Families who buy building-site toys want one that is two toys: a radio-controlled excavator that drives about the living room, and a standing robot. A child of three or over must be able to change one into the other by pressing a button on a hand-held transmitter, without folding anything by force. As an excavator it needs a digging arm that the child can pose, with a bucket that holds a small load. It is used on hard floors and short carpet, indoors and dry, and it will be dropped, blocked and held while it moves. A finger in its way must be able to stop it. Either shape must hold with the power off. Lights and sound are expected.

The rechargeable supply must match the 4.8 V charger already sold with the range. The transmitter should run on household cells. Parents do the charging, and children must not be able to reach any battery.

| Need | Target or limit |
|---|---|
| Volume | 60,000 a year |
| Standing robot | at most 220 mm high, 170 mm wide |
| Folded vehicle, not counting the digging arm | at most 280 × 110 × 110 mm |
| Mass, toy and transmitter with batteries | at most 700 g |
| Change of shape | within 2 s |
| Driving speed | at least 0.6 m/s |
| Driving time per charge | at least 20 min |
| Load in the bucket | 20 g, held in any pose |
| Toy's supply | 4.8 V nominal |
| Radio range indoors | 10 m |
| Safety | EN 71-1, EN 62115 |
| Factory cost, complete | at most 15 US dollars |

---

**What has to move, and how hard**

1. **Leave the heavy half on the floor.** I allow about 500 g for the toy. Raising all of it at a 109 mm radius would ask 0.5 × 9.81 × 0.109 = 0.53 N m. So drives, battery and electronics stay in a low base, and only roof, chest, legs and arms rise. With digging arm and load I estimate these at 190 g. Hung entirely at the 109 mm radius, they ask 0.20 N m of the roof's hinge.

2. **One motor folds everything.** Separate motors for roof, legs and two shoulders would add three motors of 17 g, with three more gearboxes and drivers. The cost limit speaks against that. Instead roof, chest and legs form a four-bar loop with the base. The roof turns 105°, and the chest turns only 15°, so the robot's chest becomes the bonnet. The head is fixed to the roof's neck and dives into a well in the chest.

3. **The fold also spreads the arms.** A spine stands between roof and legs. A slider pinned to the chest travels 9.4 mm along it and turns two lower shoulder links by 53° through 10.5 mm tails. Upper links guide the arms. The forearms hang free; rollers in the fists meet the floor and fold them.

**A lift that a finger should stop**

4. **Ratio.** The crank turns 122°. Two seconds allow a ratio up to about 885:1. At its worst position the linkage gives the roof 1.1 times the crank's torque, so the crank needs 0.18 N m. A 130-size motor gives 1.2 mN m at 0.45 A. Through 545:1 at an estimated 43% efficiency that is 0.28 N m, in 1.2 s. A ratio of 330:1 would give only 0.17 N m.

5. **Worm first, clutch last.** A spur train would need current to hold a pose. The single-start worm has a lead angle of 5.7°, and holds while its friction stays above 0.1 × cos 20° = 0.09. Greased acetal can come close to that: if it creeps in the test, the lead angle must be smaller. But a worm cannot yield to a finger, so a face clutch sits between output gear and crank. Its 45° ramps at 4.6 mm mean radius, under 57 N, slip at about 57 × 1.35 × 0.0046 = 0.35 N m greased (1.35 is the ramps' factor at a friction of 0.15), and at an estimated 0.44 N m dry. Both ends of the stroke stay at least 25° off dead centre, so a hand on the roof can slip it too.

6. **The load path at dry slip.** With a 13.5 mm throw, 27° off dead centre, the rod carries 0.44 / (0.0135 × 0.45) = 72 N. The 4.6 mm acetal crank pin sees 72 × 1.8 / 9.3 = 14 MPa in bending. If one 2.5 mm steel lift pin took all of it, its shear would be 15 MPa. The roof's lever is forked, so its pin is held on both sides of the rod.

**Wheels that look like tracks**

7. **Hidden wheels, rigid tracks.** Driven belts with 62 mm of ground contact would scrub in every turn: 0.8 × 4.9 N × 0.062 / 4 = 0.06 N m, half of the 0.12 N m with which 1.4 N on each belt, 44 mm off centre, could turn the toy. They also cost more pieces. Two 30 mm tyres therefore drive and steer, two trailing castors carry the front, and moulded tracks stay 3 mm off the floor.

8. **Drive.** A speed of 0.6 m/s needs 382 rpm. Three spur stages give 20.3:1, hence 444 rpm and 0.70 m/s. Each wheel gives 0.021 N m, or 1.4 N at the tyre. The pair's 2.8 N compares with about 1 N that I allow for short carpet. The pack stands on edge behind the axle to load the tyres.

**A digging arm posed by hand**

9. **No motors in it.** Four 17 g motors, reckoned at the same 109 mm radius, would add 0.07 N m to the lift's 0.20. The boom is a clip-on truss that slides into a saddle on a turret and can stand on the floor beside the robot. O-rings squeezed in its joints are meant to hold the pose. Fully stretched, load and boom ask less than 0.02 × 9.81 × 0.25 + 0.03 × 9.81 × 0.13 = 0.09 N m at the root.

**Power, leads and little fingers**

10. **Battery.** Driving takes about 0.9 A, so 20 minutes need 300 mAh; I take a 400 mAh NiMH pack of four cells. Each motor bridge limits at 0.91 A. The total peaks at 2.9 A, against 3 A for plugs and switch. The bridges' tolerance can use up that 0.1 A; it has to be worked out, and the limit lowered to suit. A resettable fuse guards the pack. The transmitter takes two AA cells.

11. **Doors.** The toy's battery door has a captive M2.5 screw in a brass insert, because the pack comes out for every charge and a thread in plastic would wear. The transmitter's door uses the same screw and insert. So a child needs a tool to reach any battery; that both doors stay shut when dropped isn't shown until tested.

12. **Leads.** In the toy, supply leads are 22 AWG, motors 26, signals 30. The lamps' leads pass through the spine's axis, where they bend least, and two slots on each side of the chest take their pull. Both aerials are 31 mm, a quarter wave at 2.4 GHz.

**Making 60,000 a year**

- Shells, frames and boom: injection-moulded ABS, generally with 1.6 mm walls, 1° draft on faces and 0.6° on ribs. Slides core the cross holes.
- Gears, links, crank and castors: moulded acetal, which runs on steel with a little grease. This saves ball bearings.
- Lenses: moulded polycarbonate. Tyres: TPE. Key mat: silicone.
- Hinge pins and axles: cold-headed steel, knurled where they must grip. Pins of 2.5 mm run in holes of about 2.7 mm.
- Cell contacts: stamped brass. Springs: coiled steel.
- Bought: three identical motors, pack, battery connector, AA cells, speaker, switches, LEDs, O-rings, carbon pills for the keys, dowel pins, inserts and 55 screws. Boards are machine-placed FR4.

**Putting it together**

1. Pin the castors into the tub. Lay in switch, motors, gears and axles from above, and close them with one cover.
2. Screw in the receiver board, then the finished lift gearbox and its rod.
3. Fit spine, slider and shoulder links, then nose, foot plate and legs.
4. Hang the chest and press its waist and slider pins while a straight punch still reaches them. Plug in the lamps.
5. Add rear body with speaker, base tracks and arms.
6. Fit the roof with head and turret. The lever's pin goes in through a hole in the body's side.
7. Fit pack and door; assemble boom and transmitter.

For service, the pack needs one screw. The drives lie under the body and gearbox.

**Check against the brief**

| Target | Verdict |
|---|---|
| Volume | every process suits 60,000 a year |
| Robot | met with the boom off: about 199 high, 152 wide; missed with it on and its stick lying across the back, about 114 + 76 = 190 wide; met again once the stick is swung at least 45° to the rear |
| Vehicle | met: about 247 × 99 × 98 mm |
| Mass | about 600 g estimated; to be weighed |
| Change of shape | met by calculation: 1.2 s |
| Speed | met by calculation: 0.70 m/s |
| Driving time | to be tested; 0.4 / 0.9 h = 27 min for the wheel motors alone, less with lamps and sound |
| 20 g in any pose | to be tested; depends on O-ring friction |
| 4.8 V | voltage met: 4 × 1.2 V; the charger's plug and current must be asked of the buyer and matched |
| Lights and sound | met: four lamps in the chest, and a speaker |
| Range 10 m | to be tested |
| Holding with power off | worm and O-rings; to be tested |
| EN 71-1, EN 62115 | missed at the roof's hinge, where a finger can be pinched; the rest to be tested, drops and other finger traps first |
| Cost | not costed; one folding motor, moulded bearings, rigid tracks and an unpowered boom serve it |

Trade-offs I accept:

- With the boom stretched out and loaded, the tyres carry only an estimated third of the weight, so grip and steering suffer.
- The forearms fold only when the toy stands on a floor.
- With 3 mm of clearance, deep carpet will stop it.
- Every charge needs a screwdriver.

At dry slip the neck can push with about 7 N (near upright the linkage multiplies the crank's torque by 1.65: 0.44 × 1.65 / 0.109). Whether a small child's finger stops that is open; if not, the clutch needs a softer spring.

I don't accept that a finger close to the roof's hinge feels several times those 7 N. That need is missed: before release, a guard must keep fingers out wherever roof and rear body close on each other there, and the model that follows has none yet. Its shape has still to be worked out. It must cover a gap that opens through 105°, clear arms and tracks on the way, and leave no new trap at its own edge.

design.py (build123d, millimetres) builds the pieces and their assembly, and ends with product, the parts list, where each made piece names the folder of its shop programs. Its other words: bodies: what moves as one, the first standing still; joins: how the copies of a body hold; joints: a tree, each at 0 in the pose drawn; after: joints that move first; loose: taken away before the rest moves; stops: copies that meet at the end of a range; loops: pins that close a linkage; couples: gears, screws, belts and cables; followers: pushed along until they touch; rolls: how it runs on the floor; cables: drawn only; order: each copy with the way it comes from, and how far; show: about six seconds of the product at work; along: threaded on before the wire is fixed; beside: lies by the product; bends: pressed aside as the other moves; digs: goes into the ground; limbs: a latch, tab or flap that bends as part of its piece; yearly: how many are made in a year; spec: the ratings, loads, sizes and flows of such a product; turn: leaves its place by turning; drives: what moves each axis; tools: tool points with their payload. Part 1 of 4:

FILE: design.py
"""Radio-controlled excavator that folds up into a robot, with its clip-on boom and its transmitter.

Roof, chest and legs make a four-bar loop with the base. A crank in the rear body swings the roof;
a spine between roof and legs carries the shoulders, which a slider pinned to the chest spreads.
The boom is an accessory: it stands on the floor before the robot, and slides into the saddle on the roof.
"""

import math
from functools import cache

from build123d import *


# ---------------------------------------------------------------- plane geometry

def polar(centre, radius, degrees):
    return centre[0] + radius * math.cos(math.radians(degrees)), centre[1] + radius * math.sin(math.radians(degrees))


def heading(a, b):
    return math.degrees(math.atan2(b[1] - a[1], b[0] - a[0]))


def turned(point, centre, degrees):
    return polar(centre, math.dist(centre, point), heading(centre, point) + degrees)


def swing(centre, a, b):
    """The turn about centre from a to b, -180 to 180."""
    return (heading(centre, b) - heading(centre, a) + 180) % 360 - 180


def meet(a, reach_a, b, reach_b, side):
    """The pin of two links that are hinged at a and b; side 1 lies left of the line from a to b."""
    span = math.dist(a, b)
    return polar(a, reach_a, heading(a, b) + side * math.degrees(math.acos((reach_a**2 + span**2 - reach_b**2) / (2 * reach_a * span))))


# ---------------------------------------------------------------- sizes

SIDES = (1, -1)
WALL = 1.6
DRAFT, RIB_DRAFT = 1, 0.6
PLAY = 0.3  # between the faces of a joint
PIN, PIN_RUN, PIN_FAST = 2.5, 2.7, 2.46  # hinge pins, their running holes, and the holes that their knurls bite into
SHORT_PIN, CLEVIS_PIN, BOOM_PIN, LONG_PIN, PIN_HEAD, PIN_END = 8, 9.5, 15, 28, (4.2, 0.8), 0.3
FINE_PIN, FINE_RUN, FINE_FAST, FINE_HEAD, CASTOR_PIN, FIST_PIN = 2, 2.2, 1.98, (3.2, 0.5), 9, 6.4  # for castors and rollers
LEAD_IN = 0.4  # at the mouth of a pin's hole
SHAFT, SHAFT_RUN, SHAFT_FAST = 2, 2.15, 1.95
TINY, SMALL, LARGE = 2, 2.3, 2.6  # self-tapping screws
PILOT = {TINY: 1.6, SMALL: 1.85, LARGE: 2.1}
DOOR_THREAD, DOOR_PITCH, DOOR_SCREW_L, DOOR_NECK, INSERT = 2.5, 0.45, 8, (1.8, 4.8), (3.5, 4)  # captive M2.5 screws in brass inserts
DOOR_SEAT, DOOR_WEB, DOOR_BOSS, DOOR_BOSS_D = 2.2, 1.2, 6.8, 8  # from a door's outer face
POST, POST_RUN = 4.6, 4.8  # moulded pivot posts
FRICTION_RING, BUCKET_RING, SQUEEZE = (7, 1.5), (4.5, 1.5), 0.25  # O-rings that hold the boom's joints: bore and cord
RING_GAP, BUCKET_RING_GAP = (cord * (1 - SQUEEZE) for _, cord in (FRICTION_RING, BUCKET_RING))

# The linkage as it stands, (y, z)
ANKLE, LIFT, NECK = (-5, 22), (35, 60), (55, 167)
WAIST, SPINE, SLIDER_PIN = (19, 132), (9, 40), (31, 141)
STROKE = 105  # of the roof, from robot to vehicle
NECK_DOWN = turned(NECK, LIFT, STROKE)
WAIST_DOWN = meet(ANKLE, math.dist(ANKLE, WAIST), NECK_DOWN, math.dist(NECK, WAIST), 1)
CHEST_TURN = (heading(NECK_DOWN, WAIST_DOWN) - heading(NECK, WAIST) + 180) % 360 - 180
SLIDER_PIN_DOWN = polar(NECK_DOWN, math.dist(NECK, SLIDER_PIN), heading(NECK, SLIDER_PIN) + CHEST_TURN)
SPINE_UP, SPINE_TURN = heading(SPINE, SLIDER_PIN), swing(SPINE, SLIDER_PIN, SLIDER_PIN_DOWN)
SLIDER_REACH = math.dist(SPINE, SLIDER_PIN)
SLIDER_TRAVEL = math.dist(SPINE, SLIDER_PIN_DOWN) - SLIDER_REACH

# Shoulders, in the spine's plane: across, and along from its pivot
UPPER_ROOT, LOWER_ROOT, LINK, TAIL = (23, 83), (15.5, 74.5), 28, 10.5
UPPER_IN, LOWER_IN = -79, -76  # the links' headings in the vehicle
LINK_SWING = 2 * math.degrees(math.asin(SLIDER_TRAVEL / 2 / TAIL))
UPPER_TIP_IN, LOWER_TIP_IN = polar(UPPER_ROOT, LINK, UPPER_IN), polar(LOWER_ROOT, LINK, LOWER_IN)
LOWER_TIP = polar(LOWER_ROOT, LINK, LOWER_IN + LINK_SWING)
UPPER_TIP = meet(UPPER_ROOT, LINK, LOWER_TIP, math.dist(UPPER_TIP_IN, LOWER_TIP_IN), 1)
KNOB, KNOB_D = polar(LOWER_ROOT, TAIL, 180 + LINK_SWING / 2), 4.6
SPLAY = heading(LOWER_TIP, UPPER_TIP) - heading(LOWER_TIP_IN, UPPER_TIP_IN)
SPINE_BACK, SPINE_FACE, LINK_BACK, LINK_FACE, COVER_BACK, COVER_FACE = -6, -4.4, -4.3, -1.3, -1.2, 0.2  # layers, forward from the pivot
BRACKET_BACK, PEG_END = -7.8, -7.95
SLIDER_HALF, SLIDER_NECK = 4, 5

# Base
FLOOR, RIM, TRAY_TOP, BODY_TOP = 3, 15, 9.5, 64
DECK = FLOOR + WALL
TUB_REAR, BULKHEAD_TOP = 120.6, 21.4
TUB_PLAN = ((0, -0.9), (38.5, -0.9), (38.5, 82.5), (45, 82.5), (45, 94), (40.5, TUB_REAR, 4), (0, TUB_REAR))
TRAY_HALF, TRAY_FRONT = 32, -32.3
# The pack of 2/3 AA cells stands on edge behind the axle, so that it weighs on the tyres; plug and spare lead lie over it
PACK, PLUG = (58, 29, 14.6), (20, 6.6, 8)
BAY_HALF, BAY_FRONT, BAY_REAR, BAY_MOUTH, BAY_TOP = 29.7, 101.7, 117.3, 118.8, 47
BAY_Y, PACK_TOP = (BAY_FRONT + BAY_REAR) / 2, DECK + PACK[1]
PLUG_AT, BAY_WINDOW, BAY_WINDOW_AT = (0, 105.7), (9, 7), (21, 112.4)  # the window passes a two-way JST XH plug
DOOR_TAB_W, DOOR_HOOK, DOOR_SCREW = 10, 2.9, (34.2, BAY_Y)
TOWERS, TOWER_TOP = [(s * 32.2, y) for s in SIDES for y in (42.5, 94)], 50
FOOT_SCREWS, FOOT_SEAT = ((0, -16), (0, -26.8)), 7.4
NOSE_SCREW, NOSE_SEAT = (0, -7.8), 18
CASTORS, CASTOR_WELL, CASTOR_ROOF, CASTOR_UNDER = [(s * 18.9, -19.2) for s in SIDES], 23.6, 9.6, 3.8
TRAIL, ROLLER_D, ROLLER_W, CASTOR_CHEEK = 6.9, 9, 3.6, (2, 4.5)
BOARD, BOARD_AT, BOARD_Z = (68, 24, 1.2), (0, 13.6), 17
BOARD_HOLES, AERIAL_AT = ((-30.5, -8.5), (30.5, -8.5)), (-23, -8.4)
JST = {"XH": (2.5, 7), "PH": (2, 6), "ZH": (1.5, 4.5)}  # pitch and height of the sockets; no two on the board take the same plug
SOCKETS = {"battery": (28.4, 7.6, 2, "XH"), "switch": (27.6, -0.8, 3, "XH"), "lift motor": (18.4, -0.8, 2, "PH"), "wheel motors": (-20.6, 8.2, 4, "PH"),
    "speaker": (-30.2, 8.4, 2, "ZH"), "end switches": (-29.4, 2.7, 3, "ZH"), "lamps": (-20.6, 2.7, 4, "ZH")}
SWITCH, SWITCH_THROW = (11, 6, 5), 3
TRACK_IN, TRACK_OUT, TRACK_TOP, TRACK_FRONT, TRACK_IDLER = 39.3, 48.5, 38.5, 1.9, 64
CLEAT, CLEAT_PITCH = 1.2, 5.4
TRACK_SCREW, TRACK_SEAT, TRACK_PEGS = (25.5, 11), 38.45, ((14, 11), (61, 11))
HIP_IN, HIP_REAR, BODY_SIDE = 27.7, 41, 45.5
SPEAKER, SPEAKER_D, SPEAKER_H, CLAMP_SPAN, CLAMP_H = (-27, 72), 27, 5, 34.4, 2.2

# Wheel drive, for the right side; the left is the same, turned half round
AXLE_Y, WHEEL_D, WHEEL_X, WHEEL_W, HUB_D, AXLE_L = 63, 30, 28.2, 7.5, 25, 23
MODULE, PINION, DRIVE_WHEEL, AXLE_WHEEL, SHIFT, MESH_PLAY = 0.5, 10, 26, 30, 0.3, 0.05
SECOND_Y = AXLE_Y - MODULE * (PINION + AXLE_WHEEL) / 2 - MESH_PLAY
FIRST_Y = SECOND_Y - MODULE * (PINION + DRIVE_WHEEL) / 2 - MESH_PLAY
MOTOR_Y = FIRST_Y - MODULE * (PINION + DRIVE_WHEEL) / 2 - MESH_PLAY
DRIVE_RATIO = (DRIVE_WHEEL / PINION) ** 2 * AXLE_WHEEL / PINION
MOTOR_X, GEAR_WALLS, GEAR_X, GEAR_SPAN, CRADLES = 12, (12.1, 24.9), 14, 10.6, (-9, 5)
MOTOR_D, MOTOR_FLATS, MOTOR_L, MOTOR_BOSS, MOTOR_RPM = 20, 15, 25, 6, 9000  # size 130
COVER_TOP, COVER_SCREWS, COVER_SEAT = 27, [(0, AXLE_Y + s * 13.5) for s in SIDES], 13.4

# Lift gearbox, (y, z)
CASE_HALF, CASE_BOTTOM, CASE_FEET = 11.75, 29.7, [(s * 16.5, y) for s in SIDES for y in (40, 97.2)]
FOOT_UNDER, FOOT_OVER = CASE_BOTTOM + 0.17, CASE_BOTTOM + 1.6  # the feet, where their screws are
CASE_SIDE = ((4, CASE_BOTTOM, 2), (94, CASE_BOTTOM), (94, 57, 3), (90, 61, 3), (44.5, 61, 4), (38, 53.6, 2), (10, 53.6, 3), (4, 44, 2))
CASE_SCREWS, CASE_DOWELS, DOWEL, LEAD_NOTCH = ((27, 51), (62, 58.4), (91.4, 32.3)), ((44, 33.1), (90.4, 57.4)), 2.4, (6.4, 10.4)
LIFT_MOTOR, WORM_PITCH_D, WORM_START, WORM_L = (38.5, 39), 5, 2.1, 11.4
WORM_WHEEL, LIFT_WHEEL, OUTPUT_WHEEL, OUTPUT_MODULE = 32, 46, 37, 0.7
WORM_SHAFT = (49, LIFT_MOTOR[1] + (WORM_PITCH_D + MODULE * WORM_WHEEL) / 2 + MESH_PLAY)
MIDDLE_SHAFT = polar(WORM_SHAFT, MODULE * (PINION + LIFT_WHEEL) / 2 + MESH_PLAY, -25)
CRANK = polar(MIDDLE_SHAFT, OUTPUT_MODULE * (PINION + OUTPUT_WHEEL) / 2 + MESH_PLAY, 6)
LIFT_RATIO = WORM_WHEEL * LIFT_WHEEL / PINION * OUTPUT_WHEEL / PINION
THROW, CRANK_UP, LEVER, LEVER_UP = 13.5, 194, 15, 210  # both ends lie 25 degrees or more off dead centre, so that a hand can slip the clutch
CRANK_PIN, LEVER_PIN = polar(CRANK, THROW, CRANK_UP), polar(LIFT, LEVER, LEVER_UP)
ROD, LEVER_PIN_DOWN = math.dist(CRANK_PIN, LEVER_PIN), turned(LEVER_PIN, LIFT, STROKE)
CRANK_TURN = swing(CRANK, CRANK_PIN, meet(CRANK, THROW, LEVER_PIN_DOWN, ROD, 1)) % 360
CRANK_X, ROD_X, LEVER_X = (12.2, 15.2), (15.5, 18.5), (18.8, 21.6)
OUTPUT_X, CLUTCH_RAMP, CLUTCH_COIL, CAM_X, HEX_END, HEX = (3, 8), 0.8, (8.1, 1.1), -7.4, -11.4, 4.7
CLUTCH_R, CLUTCH_FREE = (3.5, 5.7), 15  # the ramps' reach; the spring's free length
JOURNAL, GEAR_SEAT, CAM_BASE, CAM_NOSE = 12, 5.6, 4.3, 4.9
END_SWITCH, END_SWITCH_R, END_SWITCH_PEG, END_SWITCH_SCREW, PLUNGER_TRAVEL = (6.5, 12.8, 5.8), 6.5, (5, 3.25), (5, -3.25), 2
SWITCH_BEYOND, STOP_BEYOND, CRANK_STOP = 12, 5, (10.8, 6.4)  # degrees past each end of the crank's turn; a stop beside its arm
CRANK_ENDS = ((CRANK_UP, -1), (CRANK_UP + CRANK_TURN, 1))
NOSE_AHEAD, NOSE_ASIDE = polar((0, 0), CAM_NOSE, SWITCH_BEYOND)
PLUNGER_IN = NOSE_AHEAD + math.sqrt(2**2 - NOSE_ASIDE**2) - 1 - END_SWITCH_R + PLUNGER_TRAVEL  # nose and plunger have a radius of 1

# Legs and abdomen: (y, z) from the side, (x, z) from the front
KNUCKLE_X, KNUCKLE_D, LUG_X, WAIST_LUG_X = (14.5, 26.2), 7.6, (26.5, 29.7), (14.8, 17.8)
SHIN_FACE = ((-6.6, 22), (-6.2, 31), (-5.6, 49), (-4.2, 55), (-4.2, 64), (-1.5, 71), (3, 72), (3.5, 75), (7.5, 77), (9.5, 87))
TORSO_FACE = ((9.2, 60), (9.6, 68), (11.2, 82), (11.8, 100), (13.2, 112), (15.6, 121))
LEGS_BACK = ((19.5, 121), (15.5, 100), (14.5, 69), (7.5, 60), (1.5, 54), (-2.5, 22))
SHIN_FRONT = ((14.5, 23), (26.2, 23), (25.6, 52), (24.2, 56), (24.6, 67), (25.5, 72), (22.5, 77), (22.5, 86), (13.5, 86), (12.3, 74), (12.3, 64), (13.2, 55))
TORSO_FRONT = ((0, 68), (13, 68), (22.2, 76), (22.4, 96), (29.8, 110), (30.4, 120.5), (14.3, 120.5), (12.8, 114.5), (0, 114.5))
CORE_Z = 95.5

# Chest: (y, z) from the side
CHEST_HALF, POD_IN, BELLY_HALF, CHEST_REAR, WELL_HALF, WELL_FRONT = 46.6, 24, 31, 47.5, 13.2, 22.3
POD_SIDE = ((13.8, 132), (11.5, 149.3), (8.5, 151), (12, 164), (CHEST_REAR, 177))
BONNET_SIDE = ((13.8, 132), (12.4, 142.6), (18.8, 161.4), (CHEST_REAR, 171.3))
BELLY_SIDE = ((12.8, 123.4), (10.8, 139), (12.6, 142))
GRILLE, GRILLE_AT, LAMP, LAMP_AT, DOME_AT = (20, 16), (11.8, 152.3), (17, 8.6), (35.4, 157.7), (35.2, 21.7)
DOME_D, DOME_STEM, DOME_HOLE, RELIEF = 6, 3, 3.1, 0.7
GRILLE_LED_X, LEAD_SLOTS = 17.8, (17.5, 21.5)  # the lamps' leads are woven through two slots, which take their pull
CARRIER_Y, CARRIER_SCREWS, WEB_X = (24, 25.6), [(s * x, 146) for s in SIDES for x in (27, 39)], (12.1, 14.5)

# Head, up from the neck's pin
HEAD_HALF, HEAD_BASE, HEAD_TOP, HEAD_FACE, HEAD_BACK = 11.3, 4.8, 31.6, 6, -4.5
CHIN_SCREW, HEAD_SCREW, HEAD_SEAT = (0, 0.5), (0, 15), -1.4

# Roof and arms, as they lie in the vehicle, (y, z)
ROOF_HALF, TONGUE_HALF, SKIRT_REAR, NECK_EAR = 44.2, 27.3, -5.5, (8.7, 11.5)
LOBE, LOBE_D, LOBE_X = (11, 55.4), 17, (46.2, 48)
CAB_X, CAB_Y, CAB_TOP = (4, 33), (-60, -27), 97
TURRET, TURRET_D, SWIVEL, TURRET_PLAY, TURRET_GROOVE, ROOT_STOP = (-13, -7), 26, 90, 0.2, 1, 2.9
SWIVEL_STOP, STOP_W, STOP_ARC, STOP_DEEP = 9.6, 3.6, 20, 2.4  # the lug that ends the swivel: its radius, width, half angle and depth
ROOT_PIVOT, ROOT_EYE, ROOT_PITCH, SADDLE_UNDER, SADDLE_FLOOR, SADDLE_L, FLARE = (-9, 8.4), 10.4, 90, 5.65, 8.4, 28, 1.5
CATCH_ROOT, CATCH_HALF, CATCH_RIDGE, CATCH_FLANK, CATCH_BEND = 11.5, 3.5, 0.9, 38, 3.6
HIP_REST, ARM_REST = (0.6, 2.6), (-33, -26)  # where roof and arms come down on the base
ARM_PLATE, ARM_TRACK_X, UPPER_ARM_X = (37.7, 39.3), (39.3, 49.3), 34.7
ARM_BELT = ((-1, 4.7), (-58, 4.7), (-82, 10.6), (-101, 26.5))
ARM_SCREWS, ELBOW, FOREARM_OUT, FOREARM_FOLD, FOREARM_H = ((-73, 27), (-9.5, 30)), (-25, 22), 86, 69, 11
FIST, FIST_D, FIST_SLOT = 39, 6.6, (1.7, 4.9)  # the roller in each fist

# Boom, stick and bucket as they stand on the floor, (along, up) from the boom's heel
BOOM_AT, BOOM_YAW, BOOM_HALF, CHORD, FORK = (-3.5, -126.5), 24, 8, 1.5, (4.7, 7.7)
RING_LEAD = 0.7  # the ramp on a fork's cheek that squeezes its O-ring on the way in
BOOM_ELBOW, BUCKET_PIN, SOLE, FOOT_RAIL, FOOT_PEG = (29, 46.7), (-73.5, 53.3), 1, 9, -4.3
ELBOW_RANGE, BUCKET_RANGE, BUCKET_HALF, BUCKET_PULL = (-12, 109), (-31, 151), 15.5, -41
BUCKET_SIDE = ((-77, 41.6), (-87.8, 47.9), (-111.4, 51.9), (-120, 43.1), (-116.4, 15), (-107.5, 3.6))
BUCKET_TOOTH = (-104.6, 0)

# Transmitter: across, up its face, and out of it from the seam
PAD_AT, PAD_YAW, PAD_LEAN, PAD_BACK = (-193.4, -199.3), 36.5, 13, -19
PAD_PLAN = ((0, 29), (22.3, 31), (22.6, 13.5, 7), (35, 0, 7), (50.5, 0, 7), (57.5, 21, 7), (52.8, 47, 7), (44.5, 54.5), (48.6, 63), (38.8, 80),
    (34, 80), (28.5, 89.5), (0, 90.5))
HEX_AT, HEX_R, HEX_TOP, HEX_BEVEL, MASK_TOP, PLATE_TOP = (29.3, 63), 18.6, 11, 0.9, 10, 5.5
STEER_R, STEER_GAP, CHEEK_AT, CHEEK_TILT, CENTRE_KEY, KEY_TRAVEL = 13.2, 3.4, (11, 44.6), 30, (0, 61), 1.2
PAD_SCREWS, PAD_SEAT = [(s * x, y) for s in SIDES for x, y in ((42, 17), (22, 80))], -4
PAD_LAMPS = [(s * 7.2, 80.6) for s in SIDES]
PAD_SUPPLY, PAD_AERIAL = ((13.6, 74), (13.6, 77)), (0, 84)
PAD_BOARD_Z, MAT, PILL_GAP, DOME_TOP, LED_PITCH = (0.6, 1.8), 0.8, 0.7, 5.8, 2.54
PILL = (3, 0.5)
PAD_BOARD = ((0, 37), (17, 37), (20, 50), (37, 50), (43.5, 63), (37, 76), (17, 76), (15, 86), (0, 86))
CELL_D, CELL_L, CELL_Y, CELL_Z, CELL_BAY, CELL_ROOF = 14.3, 50.3, 57, -10.3, (55.6, 30.6), -1.6  # AA cells to IEC R6
CELL_PITCH, CONTACT, CELL_DOOR_SCREW = 15, 0.3, (0, 78.6)


# ---------------------------------------------------------------- sketches and features

def outline(*points):
    """A closed sketch; a third number rounds that corner."""
    with BuildSketch() as sketch:
        Polygon(*(p[:2] for p in points), align=None)
        for p in points:
            if len(p) > 2:
                fillet(sketch.vertices().sort_by_distance((*p[:2], 0))[0], p[2])
    return sketch.face()


def flipped(points):
    return [(-p[0], *p[1:]) for p in points]


def both(*half):
    """A symmetric sketch from its right half."""
    points = [*half, *flipped([p for p in half if p[0]])[::-1]]
    flat = lambda k: not points[k][0] and points[k - 1][1] == points[k][1]
    return outline(*(p for k, p in enumerate(points) if not flat(k)))


def twin(*sketches):
    """These sketches and their mirror images."""
    return [*sketches, *(s.mirror(Plane.YZ) for s in sketches)]


def rect(u0, u1, v0, v1, r=0):
    return outline(*((u, v, r) if r else (u, v) for u, v in ((u0, v0), (u1, v0), (u1, v1), (u0, v1))))


def centred(at, wide, high, r=0):
    return rect(at[0] - wide / 2, at[0] + wide / 2, at[1] - high / 2, at[1] + high / 2, r)


def disc(d, at=(0, 0)):
    return Face(Wire.make_circle(d / 2, Plane((*at, 0))))


def discs(d, places):
    return [disc(d, at) for at in places]


def ring(outer, inner, at=(0, 0)):
    return Face(disc(outer, at).outer_wire(), [disc(inner, at).outer_wire()])


def bar(a, b, wide, wide_b=None):
    """Two round ends and their tangents."""
    ra, rb, way = wide / 2, (wide_b or wide) / 2, heading(a, b)
    lean = math.degrees(math.acos((ra - rb) / math.dist(a, b)))
    with BuildSketch() as sketch:
        with BuildLine():
            Line(polar(a, ra, way - lean), polar(b, rb, way - lean))
            ThreePointArc(polar(b, rb, way - lean), polar(b, rb, way), polar(b, rb, way + lean))
            Line(polar(b, rb, way + lean), polar(a, ra, way + lean))
            ThreePointArc(polar(a, ra, way + lean), polar(a, ra, way + 180), polar(a, ra, way - lean))
        make_face()
    return sketch.face()


def strip(a, b, wide):
    way = heading(a, b)
    return outline(*(polar(p, wide / 2, way + side) for p, side in ((a, 90), (a, -90), (b, -90), (b, 90))))


def hexagon(flats, at=(0, 0)):
    return outline(*(polar(at, flats / math.sqrt(3), 60 * k) for k in range(6)))


def inset(sketch, by=WALL):
    return Face(sketch.outer_wire().offset_2d(-by, kind=Kind.INTERSECTION))


def border(sketch, wide):
    return Face(sketch.outer_wire(), [inset(sketch, wide).outer_wire()])


def merged(*sketches):
    return sketches[0].fuse(*sketches[1:]).clean().face()


def moved(line, du, dv=0):
    return [(u + du, v + dv) for u, v in line]


def along(line, u):
    """The other coordinate of a line of points, where its first is u."""
    (u0, v0), (u1, v1) = next(((a, b) for a, b in zip(line, line[1:]) if min(a[0], b[0]) <= u <= max(a[0], b[0])), line[-2:])
    return v0 + (v1 - v0) * (u - u0) / (u1 - u0)


def behind(line, by):
    """A line of points, set off to its right."""
    ways = [heading(a, b) for a, b in zip(line, line[1:])]
    bends = [(a, (b - a + 180) % 360 - 180) for a, b in zip([ways[0], *ways], [*ways, ways[-1]])]
    return [polar(p, by / math.cos(math.radians(bend / 2)), way + bend / 2 - 90) for p, (way, bend) in zip(line, bends)]


def prisms(axis, start, end, sketches, draft=DRAFT):
    """Sketches drawn out along an axis, narrowing from start to end. Across x they are (y, z), across y (x, z)."""
    plane, sign = {"x": (Plane.YZ, 1), "y": (Plane.XZ, -1), "z": (Plane.XY, 1)}[axis]
    base, way, solids = plane.offset(sign * start), plane.z_dir * sign * (end - start), []
    for sketch in sketches:
        solid = Solid.extrude(base * sketch, way)
        walls = [f for f in solid.faces() if abs(f.normal_at().dot(way)) < 1e-3]
        solids.append(solid.draft(walls, Plane(base.origin, z_dir=way), draft) if draft else solid)
    return solids


def pad(axis, start, end, *sketches, draft=DRAFT, within=None, at=None, mode=Mode.ADD):
    """A drafted extrusion; within is a body that trims it, at a place to put it."""
    solids = prisms(axis, start, end, sketches, draft)
    if within:
        solids = [part for solid in solids for part in (solid & within).solids()]
    add([at * solid for solid in solids] if at else solids, mode=mode)


def pocket(*args, **words):
    pad(*args, **words, mode=Mode.SUBTRACT)


def bore(axis, start, end, d, *places, **words):
    pocket(axis, start, end, *discs(d, places), draft=0, **words)


def pin_hole(axis, mouth, end, d, *places):
    """Holes for pins, each with a lead-in at its mouth."""
    r, deep, k = d / 2, abs(end - mouth), "xyz".index(axis)
    section = Plane.XZ * outline((0, -0.2), (r + LEAD_IN, -0.2), (r + LEAD_IN, 0), (r, LEAD_IN), (r, deep), (0, deep))
    way = [math.copysign(1, end - mouth) * (n == k) for n in range(3)]
    add([Plane((*at[:k], mouth, *at[k:]), z_dir=way).location * Solid.revolve(section, 360, Axis.Z) for at in places], mode=Mode.SUBTRACT)


def cheek_ramps(place, rim):
    """Cuts a ramp into the rim of both cheeks of a fork. The pin lies along the place's z; the tongue comes in from its +y."""
    ramp = lambda s: Plane.XZ * outline((rim - RING_LEAD - 0.2, s * (FORK[0] - 0.3)), (rim + 0.3, s * (FORK[0] - 0.3)), (rim + 0.3, s * (FORK[0] + RING_LEAD + 0.2)))
    add([place * Solid.revolve(ramp(s), 180, Axis.Z) for s in SIDES], mode=Mode.SUBTRACT)


def arc_slot(centre, radius, wide, half):
    """A slot along an arc, so many degrees to each side of +y."""
    with BuildSketch() as sketch:
        SlotArc(Edge.make_three_point_arc(*(polar(centre, radius, 90 + a) for a in (-half, 0, half))), wide)
    return sketch.face()


def slab(sketch, axis="x", reach=80):
    """A side view, drawn out right across the piece."""
    return prisms(axis, -reach, reach, [sketch], 0)[0]


def bosses(axis, root, tip, places, screw=SMALL, deep=None):
    """Screw bosses with cored pilots."""
    deep = math.copysign(deep or min(abs(tip - root), 12), root - tip)
    pad(axis, root, tip, *discs(2 * screw + 0.02 * abs(tip - root), places), draft=RIB_DRAFT)
    pocket(axis, tip, tip + deep, *discs(PILOT[screw] + 0.1, places), draft=RIB_DRAFT)


def wells(axis, outside, seat, places, screw=SMALL, socket=0):
    """Sunk seats for screw heads, from an outer face to the face that is clamped. A socket of that depth centres the other piece's boss."""
    way, mouth = math.copysign(1, seat - outside), 2 * screw + 0.5 + 0.02 * abs(seat - outside)
    pad(axis, outside + way * WALL / 2, seat + way * socket, *discs(mouth + 2.6, places), draft=RIB_DRAFT)
    pocket(axis, outside, seat - way * WALL, *discs(mouth, places), draft=RIB_DRAFT)
    if socket:
        pocket(axis, seat + way * socket, seat, *discs(2 * screw + 0.1 + 0.35 * socket, places), draft=10)
    bore(axis, seat - way * WALL, seat, screw + 0.3, *places)


def captive_boss(outside, at):
    """A door's boss. The screw's thread is driven once through the undersize web; undone, it draws back into the boss and stays there."""
    pad("z", outside, outside + DOOR_BOSS, disc(DOOR_BOSS_D, at))
    pocket("z", outside, outside + DOOR_SEAT, disc(5.5, at))
    pocket("z", outside + DOOR_BOSS, outside + DOOR_SEAT + DOOR_WEB, disc(DOOR_THREAD + 0.4, at))
    bore("z", outside, outside + DOOR_BOSS, DOOR_NECK[0] + 0.3, at)


def insert_boss(outside, at):
    """The seat of the insert, in a boss of its own behind a door's boss."""
    seat, (d, long) = outside + DOOR_BOSS, INSERT
    pad("z", seat + 1, seat + long + 2.4, disc(2 * d, at))
    bore("z", seat, seat + long, d, at)
    pocket("z", seat + long, seat + long + 1, disc(DOOR_THREAD + 0.3, at))


def cleats(path, first=2):
    """Track cleats along a line, standing out to its right."""
    spots = [(path.position_at(s, PositionMode.LENGTH), path.tangent_at(s, PositionMode.LENGTH))
        for s in (first + k * CLEAT_PITCH for k in range(int((path.length - first - 1.6) / CLEAT_PITCH) + 1))]
    return [Pos(p) * Rot(0, 0, heading((0, 0), (t.X, t.Y))) * outline((-1.6, 0.5), (-1, -CLEAT), (1, -CLEAT), (1.6, 0.5)) for p, t in spots]


@cache
def teeth(module, count, shift=0):
    """An involute wheel of 20 degrees with a tooth on +x, and the backlash of moulded gears."""
    pitch, pressure = module * count / 2, math.radians(20)
    base, root, tip = pitch * math.cos(pressure), pitch + module * (shift - 1.25), pitch + module * (shift + (0.9 if shift > 0 else 1))
    involute = lambda a: math.tan(a) - a
    half = lambda r: math.degrees((math.pi / 2 + 2 * shift * math.tan(pressure) - 0.1) / count + involute(pressure) - involute(math.acos(min(base / r, 1))))
    foot, step, edges = max(base, root), 360 / count, []
    for k in range(count):
        on = lambda r, side, k=k: polar((0, 0), r, k * step + side * half(r))
        flank = (foot, (foot + tip) / 2, tip)
        edges += [Edge.make_three_point_arc(*(on(r, side) for r in flank)) for side in SIDES]
        edges += [Edge.make_line(on(tip, -1), on(tip, 1)), Edge.make_line(on(root, 1), on(root, -1, k + 1))]
        edges += [Edge.make_line(on(root, side), on(foot, side)) for side in SIDES if foot > root]
    return Face(Wire.combine(edges)[0])


def meshed(centre, count, driver, driver_count, driver_phase):
    """The turn that puts a wheel's gap on its driver's tooth."""
    line = heading(driver, centre)
    return line + 180 + 180 / count - (driver_phase - line) * driver_count / count


def mirrored(piece):
    with BuildPart() as other:
        add(piece)
        mirror(about=Plane.YZ, mode=Mode.REPLACE)
    return other.part


# ---------------------------------------------------------------- base

def geared(side, sketch):
    """A plan of the right wheel's drive, turned to that side."""
    return sketch.rotate(Axis((0, AXLE_Y, 0), (0, 0, 1)), 90 - 90 * side)


def motor_section(gap=0):
    return (disc(MOTOR_D + 2 * gap) & centred((0, 0), MOTOR_FLATS + 2 * gap, 2 * MOTOR_D)).face()


def drive_walls(root, lap=0):
    """Bearing walls and motor cradles."""
    inner, outer = GEAR_WALLS
    plans = [rect(x, x + WALL, MOTOR_Y - 8 - lap, AXLE_Y + 10) for x in GEAR_WALLS]
    plans += [rect(inner + 1, outer + 1, *y) for y in ((MOTOR_Y - 8 - lap, MOTOR_Y - 6.8), (AXLE_Y + 8.8, AXLE_Y + 10))]
    plans += [rect(x, x + 1.4, MOTOR_Y - 8.5 - lap, MOTOR_Y + 9.4) for x in CRADLES]
    plans += [rect(x, x + 1.6, y - 1.7, y + 1.7) for x in (inner - 1, outer + 1) for y in (FIRST_Y + 0.4, SECOND_Y)]
    pad("z", root, RIM, *(geared(side, plan) for side in SIDES for plan in plans), draft=RIB_DRAFT)
    for side in SIDES:
        place = Pos(0, AXLE_Y) * Rot(0, 0, 90 - 90 * side) * Pos(0, -AXLE_Y)
        pocket("x", MOTOR_X - MOTOR_L, MOTOR_X, Pos(MOTOR_Y, RIM) * motor_section(0.05), draft=0, at=place)
        bore("x", MOTOR_X, inner + 2, MOTOR_BOSS + 0.1, (MOTOR_Y, RIM), at=place)
        bore("x", inner + 0.1, outer + WALL - 0.1, SHAFT + 0.05, (FIRST_Y, RIM), (SECOND_Y, RIM), at=place)
        bore("x", inner - 1, outer + 2, PIN + 0.15, (AXLE_Y, RIM), at=place)


def make_tub():
    bay, mouth = rect(-BAY_HALF, BAY_HALF, BAY_FRONT, BAY_REAR), rect(-BAY_HALF, BAY_HALF, BAY_FRONT, BAY_MOUTH)
    lug = bar(DOOR_SCREW, (BAY_HALF - 2, BAY_Y), DOOR_BOSS_D + 0.8)
    with BuildPart() as tub:
        pad("z", RIM, FLOOR, both(*TUB_PLAN))
        pad("z", TRAY_TOP - 1.5, FLOOR, rect(-TRAY_HALF, TRAY_HALF, TRAY_FRONT, 0, 2))
        pad("z", TRAY_TOP, TRAY_TOP - 1.5, rect(-38.3, 38.3, -33.5, 0))
        pocket("z", RIM, DECK, inset(both(*TUB_PLAN)))
        pad("z", TRAY_TOP, RIM, rect(-38.3, 38.3, -1.05, 0))
        pad("z", RIM, BULKHEAD_TOP, rect(-35.2, 35.2, -0.8, 0.6))
        pocket("z", TRAY_TOP, DECK, rect(WALL - TRAY_HALF, TRAY_HALF - WALL, TRAY_FRONT + WALL, -1.05))
        # Domed wells for the castors
        pad("z", DECK, CASTOR_ROOF - 1.4, *discs(CASTOR_WELL + 2.2, CASTORS))
        pad("z", CASTOR_ROOF - 1.4, CASTOR_ROOF + 1.4, *discs(CASTOR_WELL + 1.9, CASTORS), draft=56)
        pad("z", CASTOR_ROOF + 1.4, CASTOR_UNDER + CASTOR_PIN - 0.3, *discs(4.8, CASTORS))
        pocket("z", FLOOR, CASTOR_ROOF - 2.4, *discs(CASTOR_WELL, CASTORS))
        pocket("z", CASTOR_ROOF - 2.4, CASTOR_ROOF, *discs(CASTOR_WELL - 0.3, CASTORS), draft=55)
        pin_hole("z", CASTOR_ROOF, CASTOR_UNDER + CASTOR_PIN, FINE_FAST, *CASTORS)
        # Battery bay with the pack's stops, the lead's window, and the door's slot and screw
        pad("z", DECK, BAY_TOP, inset(bay, -1.5), draft=RIB_DRAFT)
        pad("z", RIM, DECK, rect(-BAY_HALF - 1.4, BAY_HALF + 1.4, BAY_REAR, TUB_REAR - 1), draft=0)
        pad("z", DECK, FLOOR + DOOR_BOSS + WALL, inset(lug, -1.4), centred((DOOR_SCREW[0] + 5.2, BAY_Y), 4, 5))
        insert_boss(FLOOR, DOOR_SCREW)
        pocket("z", FLOOR, BAY_TOP - WALL, bay, draft=RIB_DRAFT)
        pocket("z", FLOOR, RIM - WALL, mouth, draft=RIB_DRAFT)
        pocket("z", FLOOR, FLOOR + DOOR_BOSS, lug)
        pocket("z", FLOOR, DECK + 2, rect(-BAY_HALF - DOOR_HOOK, 1 - BAY_HALF, BAY_Y - DOOR_TAB_W / 2 - 0.4, BAY_Y + DOOR_TAB_W / 2 + 0.4))
        pad("z", BAY_TOP - WALL, PACK_TOP + 0.2, *twin(rect(26.4, BAY_HALF, BAY_Y - 0.7, BAY_Y + 0.7)), draft=RIB_DRAFT)
        pocket("z", BAY_TOP - WALL, BAY_TOP, centred(BAY_WINDOW_AT, *BAY_WINDOW, 0.5), draft=0)
        # Board, drive, switch and fastenings
        bosses("z", DECK, BOARD_Z, [(x, BOARD_AT[1] + y) for x, y in BOARD_HOLES], deep=9)
        pad("z", DECK, BOARD_Z, *twin(centred((12, BOARD_AT[1] + 8), 1.4, 5)), draft=RIB_DRAFT)
        drive_walls(DECK, lap=1.5)
        pad("z", DECK, RIM + 2, *(geared(s, centred((MOTOR_X - MOTOR_L - 2.9, MOTOR_Y), WALL, 7)) for s in SIDES), draft=RIB_DRAFT)
        pocket("z", FLOOR, DECK, *twin(rect(WHEEL_X - 0.7, WHEEL_X + WHEEL_W + 0.7, AXLE_Y - 12.5, AXLE_Y + 12.5)), draft=0)
        pad("z", DECK, DECK + 3, border(centred((0, AXLE_Y), SWITCH[0] + 2.6, SWITCH[1] + 2.6), 1.2), draft=0)
        pocket("z", FLOOR, DECK, centred((0, AXLE_Y), 6.6, 3.6), draft=0)
        bosses("z", DECK, COVER_SEAT, COVER_SCREWS, LARGE)
        bosses("z", DECK, NOSE_SEAT, [NOSE_SCREW])
        pad("z", DECK, RIM, *twin(rect(35, 37.6, TOWERS[0][1] - 3, TOWERS[0][1] + 3)), draft=RIB_DRAFT)
        pad("z", DECK, BAY_TOP - 1, *twin(rect(BAY_HALF - 1.4, BAY_HALF + 0.8, TOWERS[1][1], BAY_FRONT - 0.4)), draft=RIB_DRAFT)
        wells("z", FLOOR, TOWER_TOP, TOWERS, LARGE, socket=1.5)
        wells("z", FLOOR, FOOT_SEAT, FOOT_SCREWS, LARGE)
        pad("z", DECK, TRACK_SCREW[1] + 2.2, *twin(rect(31.6, 37.4, TRACK_SCREW[0] - 2.2, TRACK_SCREW[0] + 2.2)), draft=RIB_DRAFT)
        for s in SIDES:
            bore("x", s * 39, s * 32.4, PILOT[SMALL], TRACK_SCREW)
            bore("x", s * 39, s * 36.2, 2.6, *TRACK_PEGS)
    return tub.part


def make_battery_door():
    tab = (BAY_Y - DOOR_TAB_W / 2, BAY_Y + DOOR_TAB_W / 2)
    with BuildPart() as door:
        pad("z", FLOOR, DECK, rect(0.3 - BAY_HALF, BAY_HALF - 0.3, BAY_FRONT + 0.3, BAY_MOUTH - 0.3, 1))
        pad("z", FLOOR, DECK, rect(-BAY_HALF - 1.3, 1 - BAY_HALF, *tab), bar(DOOR_SCREW, (BAY_HALF - 2, BAY_Y), DOOR_BOSS_D + 0.2))
        pad("z", DECK, DECK + 1.2, rect(-BAY_HALF - DOOR_HOOK - 1.4, 0.4 - BAY_HALF, tab[0] + 0.1, tab[1] - 0.1))
        captive_boss(FLOOR, DOOR_SCREW)
        pocket("z", FLOOR, FLOOR + 0.4, *(centred((16 + 2.5 * k, BAY_Y), 1.2, 10) for k in range(4)), draft=0)
    return door.part


def make_drive_cover():
    under = COVER_TOP - WALL
    with BuildPart() as cover:
        pad("z", under, COVER_TOP, centred((0, AXLE_Y), 55, 2 * (AXLE_Y - MOTOR_Y + 8.7)))
        pocket("z", under, COVER_TOP, centred((0, AXLE_Y - 2.6), 7.6, 11, 1),
            *(geared(s, rect(-29, -20, MOTOR_Y - 10, MOTOR_Y + 12, 1)) for s in SIDES), draft=0)
        drive_walls(under)
        pad("z", under, DECK + SWITCH[2], *twin(centred((4.9, AXLE_Y), 1.4, 5)), draft=RIB_DRAFT)
        wells("z", COVER_TOP, COVER_SEAT, COVER_SCREWS, LARGE, socket=1.5)
        pad("z", under, 22.6, *discs(4.6, CASE_FEET))
        bosses("z", COVER_TOP, FOOT_UNDER, CASE_FEET, deep=6.5)
    return cover.part


FOOT_TOP = ((-34, 11.6), (-12, 16.3), (-9.6, 16.3), (-9, 17.6), (-1.3, 17.6))
HUMP_TOP = ((-34, 12), (-32.4, 16.8), (-12, 29.6), (-4.4, 31.6))


def make_foot_plate():
    under = lambda line, by: slab(outline((line[0][0] + by, 0), *moved(line[:1], by, -by), *moved(line[1:], 0, -by), (line[-1][0], 0)))
    with BuildPart() as foot:
        pad("z", TRAY_TOP, 20, both((0, -34), (32, -34, 2), (31, -1.3), (0, -1.3)), within=under(FOOT_TOP, 0))
        pad("z", TRAY_TOP, 33, both((0, -33.6), (12.6, -33.6), (14.2, -4.4), (0, -4.4)), within=under(HUMP_TOP, 0))
        pocket("z", TRAY_TOP, 20, both((0, -31), (30.3, -31), (29.4, -2.9), (0, -2.9)), within=under(FOOT_TOP, WALL))
        pocket("z", TRAY_TOP, 33, both((0, -30.6), (11, -30.6), (12.6, -4), (12.6, 0), (0, 0)), within=under((*HUMP_TOP, (0, 32.8)), 1.8))
        crown = slab(outline(*moved(HUMP_TOP, 0, 0.5), *moved(HUMP_TOP, 0, -0.5)[::-1]))
        pad("z", 40, 10, border(both((0, -30.5), (9.6, -30.5), (10.6, -13), (0, -13)), 1), ring(4.4, 2, (0, -8.4)), draft=0, within=crown)
        toes = slab(outline(*moved(FOOT_TOP[:2], 0, 0.4), *moved(FOOT_TOP[:2], 0, -0.5)[::-1]))
        pad("z", 20, 10, *twin(outline((16.5, -29), (18.6, -29), (19.6, -26.6), (25, -26.6), (26, -29), (28.2, -29), (29, -19.5), (26.8, -19.5),
            (25.4, -23.4), (19.4, -23.4), (18.4, -19), (16.2, -19))), draft=0, within=toes)
        lug = slab(merged(disc(KNUCKLE_D, ANKLE), outline((-19, 14.2), (-8, 24.2), (-1.3, 22), (-1.3, 16.8), (-12, 15.4))))
        pad("z", 13, 27, *twin(rect(LUG_X[0] - 0.1, LUG_X[1] + 0.1, -19, -1.3)), draft=RIB_DRAFT, within=lug)
        for s in SIDES:
            pin_hole("x", s * LUG_X[1], s * 20, PIN_FAST, ANKLE)
        # Screw bosses
        pad("z", 30, FOOT_SEAT, *discs(5.6, FOOT_SCREWS), draft=RIB_DRAFT, within=under(HUMP_TOP, 1))
        pocket("z", FOOT_SEAT, 30, *discs(PILOT[LARGE] + 0.1, FOOT_SCREWS), draft=RIB_DRAFT, within=under(HUMP_TOP, 2))
    return foot.part


NOSE_FACE = ((-3.8, NOSE_SEAT), (-3.4, 38), (6.6, 60), (12, 60))


def make_nose():
    with BuildPart() as nose:
        pad("z", NOSE_SEAT, 61, rect(-11.9, 11.9, -3.8, 14), draft=RIB_DRAFT,
            within=slab(outline(*NOSE_FACE, (12, 57), (9.4, 55.2), (3.5, 45), (3.5, BULKHEAD_TOP), (-1.2, BULKHEAD_TOP), (-1.2, NOSE_SEAT))))
        pocket("z", NOSE_SEAT, 60, rect(-10.3, 10.3, -3, 16), draft=RIB_DRAFT, within=slab(outline(*behind(NOSE_FACE, WALL), (16, 58.4), (16, NOSE_SEAT))))
        pad("z", 52, 42.5, rect(-8, 8, -1, 3), draft=RIB_DRAFT, within=slab(outline(*NOSE_FACE, (12, 18))))
        pocket("z", 60, 44, rect(-6.7, 6.7, -4, 1.8), draft=RIB_DRAFT)
        pad("z", 38, 43, *(centred((x, -2.2), 1.4, 2.2) for x in (-6, -2, 2, 6)), draft=RIB_DRAFT)
        pad("z", BULKHEAD_TOP, 34, *twin(rect(11, HIP_IN - 0.3, 1.8, 3.4)))
        pad("z", NOSE_SEAT, NOSE_SEAT + WALL, rect(-5, 5, NOSE_SCREW[1] - 3.2, -3))
        bore("z", NOSE_SEAT, NOSE_SEAT + WALL, SMALL + 0.3, NOSE_SCREW)
    return nose.part


BODY_PLAN = ((0, -4), (39, -4), (39, 0), (BODY_SIDE, 0), (BODY_SIDE, 94), (40.6, TUB_REAR + 0.1, 4), (0, TUB_REAR + 0.1))
BODY_SIDE_VIEW = ((-5, 52.5), (-1, 57.5), (12, 60), (22, 66), (39, 66), (43, BODY_TOP), (113, BODY_TOP), (122, 57))
BODY_SHOULDER = ((-50, 55), (-41, 67), (41, 67), (50, 55))


def make_rear_body():
    ceiling = BODY_TOP - WALL
    hull = lambda by: slab(outline((-9, 0), *behind(BODY_SIDE_VIEW, by), (126, 0)),
        reach=60) & slab(outline((-55, 0), *behind(BODY_SHOULDER, by), (55, 0)), "y", 130)
    with BuildPart() as body:
        pad("z", 11.5, 70, both(*BODY_PLAN), draft=RIB_DRAFT, within=hull(0))
        pocket("z", 11.5, 70, inset(both(*BODY_PLAN)), draft=RIB_DRAFT, within=hull(WALL))
        hip = merged(rect(HIP_IN - 0.3, HIP_IN + 2.3, -3, HIP_REAR + 1), rect(HIP_IN, HIP_IN + 4.4, LIFT[0] - 4, LIFT[0] + 3.6))  # thick under the lift's pin
        pad("z", 70, 55, *twin(hip), draft=RIB_DRAFT, within=hull(0.8))
        pocket("z", 11, 70, rect(-HIP_IN - 0.6, HIP_IN + 0.6, -9, HIP_REAR + 0.6), draft=RIB_DRAFT)
        # Lower edge: front panels, fins, track arches, and the seat on the tub
        pocket("z", 11, 22, rect(-37.5, 37.5, -9, 2), *twin(rect(39, 50, -1, 3)), draft=RIB_DRAFT)
        pocket("z", 11, ANKLE[1] + 5.6, rect(-LUG_X[1] - 1.5, LUG_X[1] + 1.5, -9, 2), draft=RIB_DRAFT)
        pocket("z", 11, RIM, rect(-50, 50, -1.3, 127), draft=0)
        pocket("z", 11, RIM + 0.3, rect(-50, 50, -1.3, 82), draft=0)
        for s in SIDES:
            pocket("x", s * 38.9, s * 50, outline((1.7, 11), (1.9, TRACK_TOP + 0.5), (TRACK_IDLER + 18.1, TRACK_TOP + 0.5, 18),
                (TRACK_IDLER + 18.5, 11)), draft=0)
            pin_hole("x", s * (BODY_SIDE - 0.5), s * 20, PIN_FAST, LIFT)
            pocket("x", s * 50, s * (BODY_SIDE - 0.9), *(centred((y, 48), 2, 9, 0.9) for y in range(50, 79, 4)), draft=0)
        bore("x", 50, 40, 5, LEVER_PIN)
        # Engine cover, and the speaker's slots beside it
        pad("z", BODY_TOP, BODY_TOP + 0.8, border(rect(-12, 38, 50, 108, 3), 1.2), *(centred((13, y), 40, 1.6) for y in range(57, 104, 4)), draft=0)
        pocket("z", ceiling, BODY_TOP, *(centred((SPEAKER[0], SPEAKER[1] + 3.6 * k), 20 - k * k * 2, 1.6, 0.7) for k in range(-2, 3)), draft=0)
        pad("z", ceiling, ceiling - 2.5, ring(SPEAKER_D + 2.6, SPEAKER_D + 0.2, SPEAKER), draft=0)
        bosses("z", ceiling, ceiling - SPEAKER_H, [(SPEAKER[0], SPEAKER[1] + s * CLAMP_SPAN / 2) for s in SIDES], deep=5.4)
        pad("z", ceiling + 3, ceiling, *discs(5.5, TOWERS[::2]), draft=RIB_DRAFT, within=hull(0.8))
        bosses("z", ceiling, TOWER_TOP, TOWERS, LARGE)
    return body.part


def make_speaker_clamp():
    ends = [(0, s * CLAMP_SPAN / 2) for s in SIDES]
    with BuildPart() as clamp:
        pad("z", 0, -CLAMP_H, bar(*ends, 5.6))
        bore("z", 0, -CLAMP_H, SMALL + 0.3, *ends)
    return clamp.part


def road_wheels(face, top, wheels, at=None):
    """Raised rims, hubs and spokes on a track's outer face."""
    rims = [ring(d, d - 2.4, centre) for centre, d in wheels]
    spokes = [strip(polar(centre, 2.8, a), polar(centre, d / 2 - 0.6, a), 1.2) for centre, d in wheels if d > 16 for a in range(30, 360, 60)]
    pad("x", face, top, *rims, *(disc(6.4, centre) for centre, d in wheels if d > 16), draft=0, at=at)
    pad("x", face, top - 0.4, *spokes, *(disc(3, centre) for centre, d in wheels if d <= 16 and centre != TRACK_SCREW), draft=0, at=at)


@cache
def make_base_track_right():
    low, high, face = FLOOR + CLEAT, TRACK_TOP - CLEAT, TRACK_OUT - 1.4
    idler = (TRACK_IDLER, (low + high) / 2)
    with BuildLine() as belt:
        Line((TRACK_FRONT, low), (TRACK_IDLER, low))
        ThreePointArc((TRACK_IDLER, low), polar(idler, (high - low) / 2, 0), (TRACK_IDLER, high))
        Line((TRACK_IDLER, high), (TRACK_FRONT, high))
    side = Face(belt.wire().close())
    with BuildPart() as track:
        pad("x", TRACK_IN, TRACK_OUT, side, *cleats(belt.wire()), draft=RIB_DRAFT)
        pocket("x", TRACK_IN, face - WALL, inset(side), draft=RIB_DRAFT)
        pocket("x", TRACK_OUT, face, inset(side, 1.7), draft=0)
        road_wheels(face, TRACK_OUT - 0.2, [(idler, 26), *(((y, 11), 9.6) for y in (13.5, TRACK_SCREW[0], 37.5)), ((18, 31), 7), ((38, 31), 7)])
        pad("x", face, TRACK_OUT - 0.4, rect(3, 49, 19, 25), draft=0)
        wells("x", face, TRACK_SEAT, [TRACK_SCREW])
        pad("x", face - WALL, 36.8, *discs(2.65, TRACK_PEGS), draft=RIB_DRAFT)
    return track.part


def make_base_track_left():
    return mirrored(make_base_track_right())


# ---------------------------------------------------------------- wheel drive, each piece about its own z

def make_wheel():
    with BuildPart() as wheel:
        pad("z", 0, WHEEL_W - 1, disc(HUB_D), draft=RIB_DRAFT)
        pad("z", 0, 1, disc(HUB_D + 2), draft=0)
        pocket("z", WHEEL_W - 1, WALL, disc(HUB_D - 3))
        pad("z", WALL, WHEEL_W - 1, disc(5.6), *(strip(polar((0, 0), 2, a), polar((0, 0), HUB_D / 2 - 1, a), 1.2)
            for a in range(0, 360, 72)), draft=RIB_DRAFT)
        bore("z", 0, WHEEL_W, PIN_FAST, (0, 0))
        pocket("z", 0, 1.5, disc(3))
    return wheel.part


def make_tyre():
    with BuildPart() as tyre:
        pad("z", 1, WHEEL_W, disc(WHEEL_D), draft=0)
        chamfer(tyre.edges().filter_by(GeomType.CIRCLE), 0.5)
        pocket("z", 1, WHEEL_W, disc(HUB_D - 0.5), draft=RIB_DRAFT)
    return tyre.part


def barrel(d, wide):
    """A crowned roller, with a lead-in at each end of its bore."""
    with BuildPart() as roller:
        with BuildSketch(Plane.XZ):
            bore_r, r, w = FINE_RUN / 2, d / 2, wide / 2
            add(both((0, bore_r), (w - 0.2, bore_r), (w, bore_r + 0.2), (w, r - 0.4), (0.6, r), (0, r)).rotate(Axis.Z, -90))
        revolve(axis=Axis.Z)
    return roller.part


def make_roller():
    return barrel(ROLLER_D, ROLLER_W)


def make_castor_fork():
    """About its upright pin; the roller trails toward +y. Both pins are greased."""
    (inner, outer), axle, top = CASTOR_CHEEK, (TRAIL, ROLLER_D / 2), CASTOR_ROOF - 0.8
    plan = merged(disc(4.3), both((0, -1), (1.8, -1), (outer, 1.2), (outer, 10), (inner, 10), (inner, 2.1), (0, 2.1)))
    side = slab(merged(disc(4.6, axle), outline((-3, CASTOR_UNDER), (3, CASTOR_UNDER), polar(axle, 2.25, 240), polar(axle, 2.25, 60), (3, top), (-3, top))))
    with BuildPart() as fork:
        for end in (top, 0.5):
            pad("z", axle[1], end, plan, draft=RIB_DRAFT, within=side)
        pad("z", top, CASTOR_ROOF, disc(3.9), draft=10)
        bore("z", 0, CASTOR_ROOF, FINE_RUN, (0, 0))
        pin_hole("x", outer, -outer, FINE_FAST, axle)
    return fork.part

def steel_pin(length, d=PIN, head=PIN_HEAD):
    with BuildPart() as pin:
        pad("z", 0, -length, disc(d), draft=0)
        chamfer(pin.edges().sort_by(Axis.Z)[0], PIN_END)
        if head:
            pad("z", 0, head[1], disc(head[0]), draft=0)
        chamfer(pin.edges().sort_by(Axis.Z)[-1], PIN_END)
    return pin.part


def make_castor_pin():
    return steel_pin(CASTOR_PIN, FINE_PIN, FINE_HEAD)


def make_axle():
    return steel_pin(AXLE_L, head=None)


def make_short_pin():
    return steel_pin(SHORT_PIN)


def make_clevis_pin():
    return steel_pin(CLEVIS_PIN)


def make_boom_pin():
    return steel_pin(BOOM_PIN)


def make_long_pin():
    return steel_pin(LONG_PIN)


def make_pinion():
    with BuildPart() as pinion:
        pad("z", 0, 3.2, teeth(MODULE, PINION, SHIFT), draft=0)
        pad("z", 3.2, 5, disc(3.8))
        bore("z", 0, 5, SHAFT_FAST, (0, 0))
    return pinion.part


def make_first_gear():
    with BuildPart() as gear:
        pad("z", 0, 0.4, disc(4), draft=0)
        pad("z", 0.4, 2.7, teeth(MODULE, DRIVE_WHEEL, -SHIFT), draft=0)
        pad("z", 2.7, 7, teeth(MODULE, PINION, SHIFT), draft=0)
        pad("z", 7, GEAR_SPAN, disc(3.9))
        bore("z", 0, GEAR_SPAN, SHAFT_RUN, (0, 0))
    return gear.part


def make_second_gear():
    with BuildPart() as gear:
        pad("z", 3.9, 0, disc(4))
        pad("z", 3.9, 6.4, teeth(MODULE, DRIVE_WHEEL, -SHIFT), draft=0)
        pad("z", 6.4, GEAR_SPAN - 0.4, teeth(MODULE, PINION, SHIFT), draft=0)
        pad("z", GEAR_SPAN - 0.4, GEAR_SPAN, disc(3.9), draft=0)
        bore("z", 0, GEAR_SPAN, SHAFT_RUN, (0, 0))
    return gear.part


def make_axle_gear():
    with BuildPart() as gear:
        pad("z", 7.6, 0, disc(5.4))
        pad("z", 7.6, GEAR_SPAN - 0.4, teeth(MODULE, AXLE_WHEEL, -SHIFT), draft=0)
        pad("z", GEAR_SPAN - 0.4, GEAR_SPAN, disc(5.2), draft=0)
        bore("z", 0, GEAR_SPAN, PIN_FAST, (0, 0))
    return gear.part


# ---------------------------------------------------------------- lift gearbox

def end_switch_place(degrees):
    """An end switch on the gearbox's left face, its plunger toward the cam."""
    return Pos(-CASE_HALF - END_SWITCH[2], *CRANK) * Plane.YZ.location * Rot(0, 0, degrees) * Pos(END_SWITCH_R, 0)


def lift_case(side):
    wall, (face, axis) = side * (CASE_HALF - WALL), LIFT_MOTOR
    hubs = {1: (2.2, 8.5, 10.85), -1: (-7.2, -6.5, -9.5)}[side]
    with BuildPart() as case:
        pad("x", 0, side * CASE_HALF, outline(*CASE_SIDE), draft=RIB_DRAFT)
        pocket("x", 0, wall, inset(outline(*CASE_SIDE)), draft=RIB_DRAFT)
        # Motor cradles and thrust ribs
        ribs = [rect(y, y + 1.4, CASE_BOTTOM + 1, top) for y, top in ((face - 21, 52.6), (face - 6, 52.6), (face + 0.05, axis + 4.6))]
        pad("x", wall, 0, *ribs, rect(face - MOTOR_L - 3.5, face - MOTOR_L - 2.1, axis - 3, axis + 3), draft=RIB_DRAFT)
        can = prisms("y", face - MOTOR_L, face, [disc(MOTOR_D + 0.1, (0, axis))], 0)[0]
        pocket("x", 0, wall, centred((face, axis), 60, MOTOR_FLATS + 0.2), draft=RIB_DRAFT, within=can)
        bore("y", face, face + 2, MOTOR_BOSS + 0.1, (0, axis))
        # Shaft seats and the spine's pivot
        for centre, tip in zip((WORM_SHAFT, MIDDLE_SHAFT), hubs):
            pad("x", wall, tip, disc(4.4, centre), draft=RIB_DRAFT)
            pocket("x", tip, hubs[2], disc(SHAFT + 0.03 + 0.02 * abs(hubs[2] - tip), centre), draft=RIB_DRAFT)
            pocket("x", tip, tip + side * 0.5, disc(SHAFT + 0.9, centre), draft=45)
        pad("x", wall, side * 7, disc(5, SPINE), draft=RIB_DRAFT)
        pin_hole("x", side * CASE_HALF, side * 7, PIN_RUN, SPINE)
        pad("x", 0, side * 19.5, *(rect(y - 3.6, y + 2.8, CASE_BOTTOM, FOOT_OVER + 0.15) for x, y in CASE_FEET[:2]), draft=RIB_DRAFT)
        pocket("z", CASE_BOTTOM - 1, CASE_BOTTOM + 2, *(bar((x, y), (x + side * 5, y), SMALL + 0.3, SMALL + 0.5)
            for x, y in CASE_FEET if x * side > 0), draft=0)
        pocket("x", 0, side * 2, rect(*LEAD_NOTCH, CASE_BOTTOM - 1, CASE_BOTTOM + 2), draft=0)  # the motor's leads are laid in at the seam
        pad("x", wall, 0, *discs(4.7, CASE_DOWELS), draft=RIB_DRAFT)
        if side > 0:
            pad("x", 0, -2, *discs(DOWEL, CASE_DOWELS), draft=0)
            pad("x", -2, -2.6, *discs(DOWEL, CASE_DOWELS), draft=30)
            bosses("x", wall, 0, CASE_SCREWS, deep=8.5)
            pad("x", wall, OUTPUT_X[1] + PLAY, disc(JOURNAL + 3, CRANK))
            bore("x", 0, CASE_HALF, JOURNAL + 0.25, CRANK)
            stops = [turned((CRANK[0] + CRANK_STOP[0], CRANK[1] + s * CRANK_STOP[1]), CRANK, end + s * STOP_BEYOND) for end, s in CRANK_ENDS]
            pad("x", CASE_HALF, CRANK_X[1], *discs(4, stops))
        else:
            pocket("x", 0, wall, *discs(DOWEL + 0.16, CASE_DOWELS), draft=RIB_DRAFT)
            pad("x", wall, 0, *discs(4.9, CASE_SCREWS), draft=RIB_DRAFT)
            pocket("x", 0, -CASE_HALF, *discs(SMALL + 0.5, CASE_SCREWS), draft=RIB_DRAFT)
            bore("x", wall, -CASE_HALF, JOURNAL + 0.25, CRANK)
            # A peg and a screw hold each end switch
            pegs, pilots = ([turned((CRANK[0] + END_SWITCH_R + u, CRANK[1] + v), CRANK, end + s * SWITCH_BEYOND) for end, s in CRANK_ENDS]
                for u, v in (END_SWITCH_PEG, END_SWITCH_SCREW))
            pad("x", -CASE_HALF, -CASE_HALF - 3, *discs(TINY, pegs), draft=0)
            pad("x", wall, -6.9, *discs(4.2, pilots), draft=RIB_DRAFT)
            bore("x", -CASE_HALF, -6.9, PILOT[TINY], *pilots)
    return case.part


def make_lift_case_right():
    return lift_case(1)


def make_lift_case_left():
    return lift_case(-1)


def make_worm():
    lead, tip, root = math.pi * MODULE, WORM_PITCH_D / 2 + MODULE, WORM_PITCH_D / 2 - 1.25 * MODULE
    gap = lambda r: lead / 4 + 0.03 + (r - WORM_PITCH_D / 2) * math.tan(math.radians(20))
    groove = Plane.XZ * outline(*((r, s * gap(r)) for r, s in ((root, -1), (tip + 0.1, -1), (tip + 0.1, 1), (root, 1))))
    turn = Solid.sweep(groove, Wire([Edge.make_helix(lead, lead, WORM_PITCH_D / 2)]), is_frenet=True)
    middle = WORM_SHAFT[0] - LIFT_MOTOR[0] - WORM_START
    with BuildPart() as worm:
        pad("z", 0, WORM_L, Rot(0, 0, 90) * disc(2 * tip), draft=0)
        for k in range(-6, 3):
            add(Pos(0, 0, middle + k * lead) * turn, mode=Mode.SUBTRACT)
        bore("z", 0, 8, SHAFT_FAST, (0, 0))
    return worm.part


def make_worm_wheel():
    with BuildPart() as gear:
        pad("z", -1.5, 1.5, teeth(MODULE, WORM_WHEEL), draft=0)
        pad("z", -1.5, -6.6, teeth(MODULE, PINION, SHIFT), draft=0)
        pad("z", -7, 2, disc(3.9), draft=0)
        bore("z", -7, 2, SHAFT_RUN, (0, 0))
    return gear.part
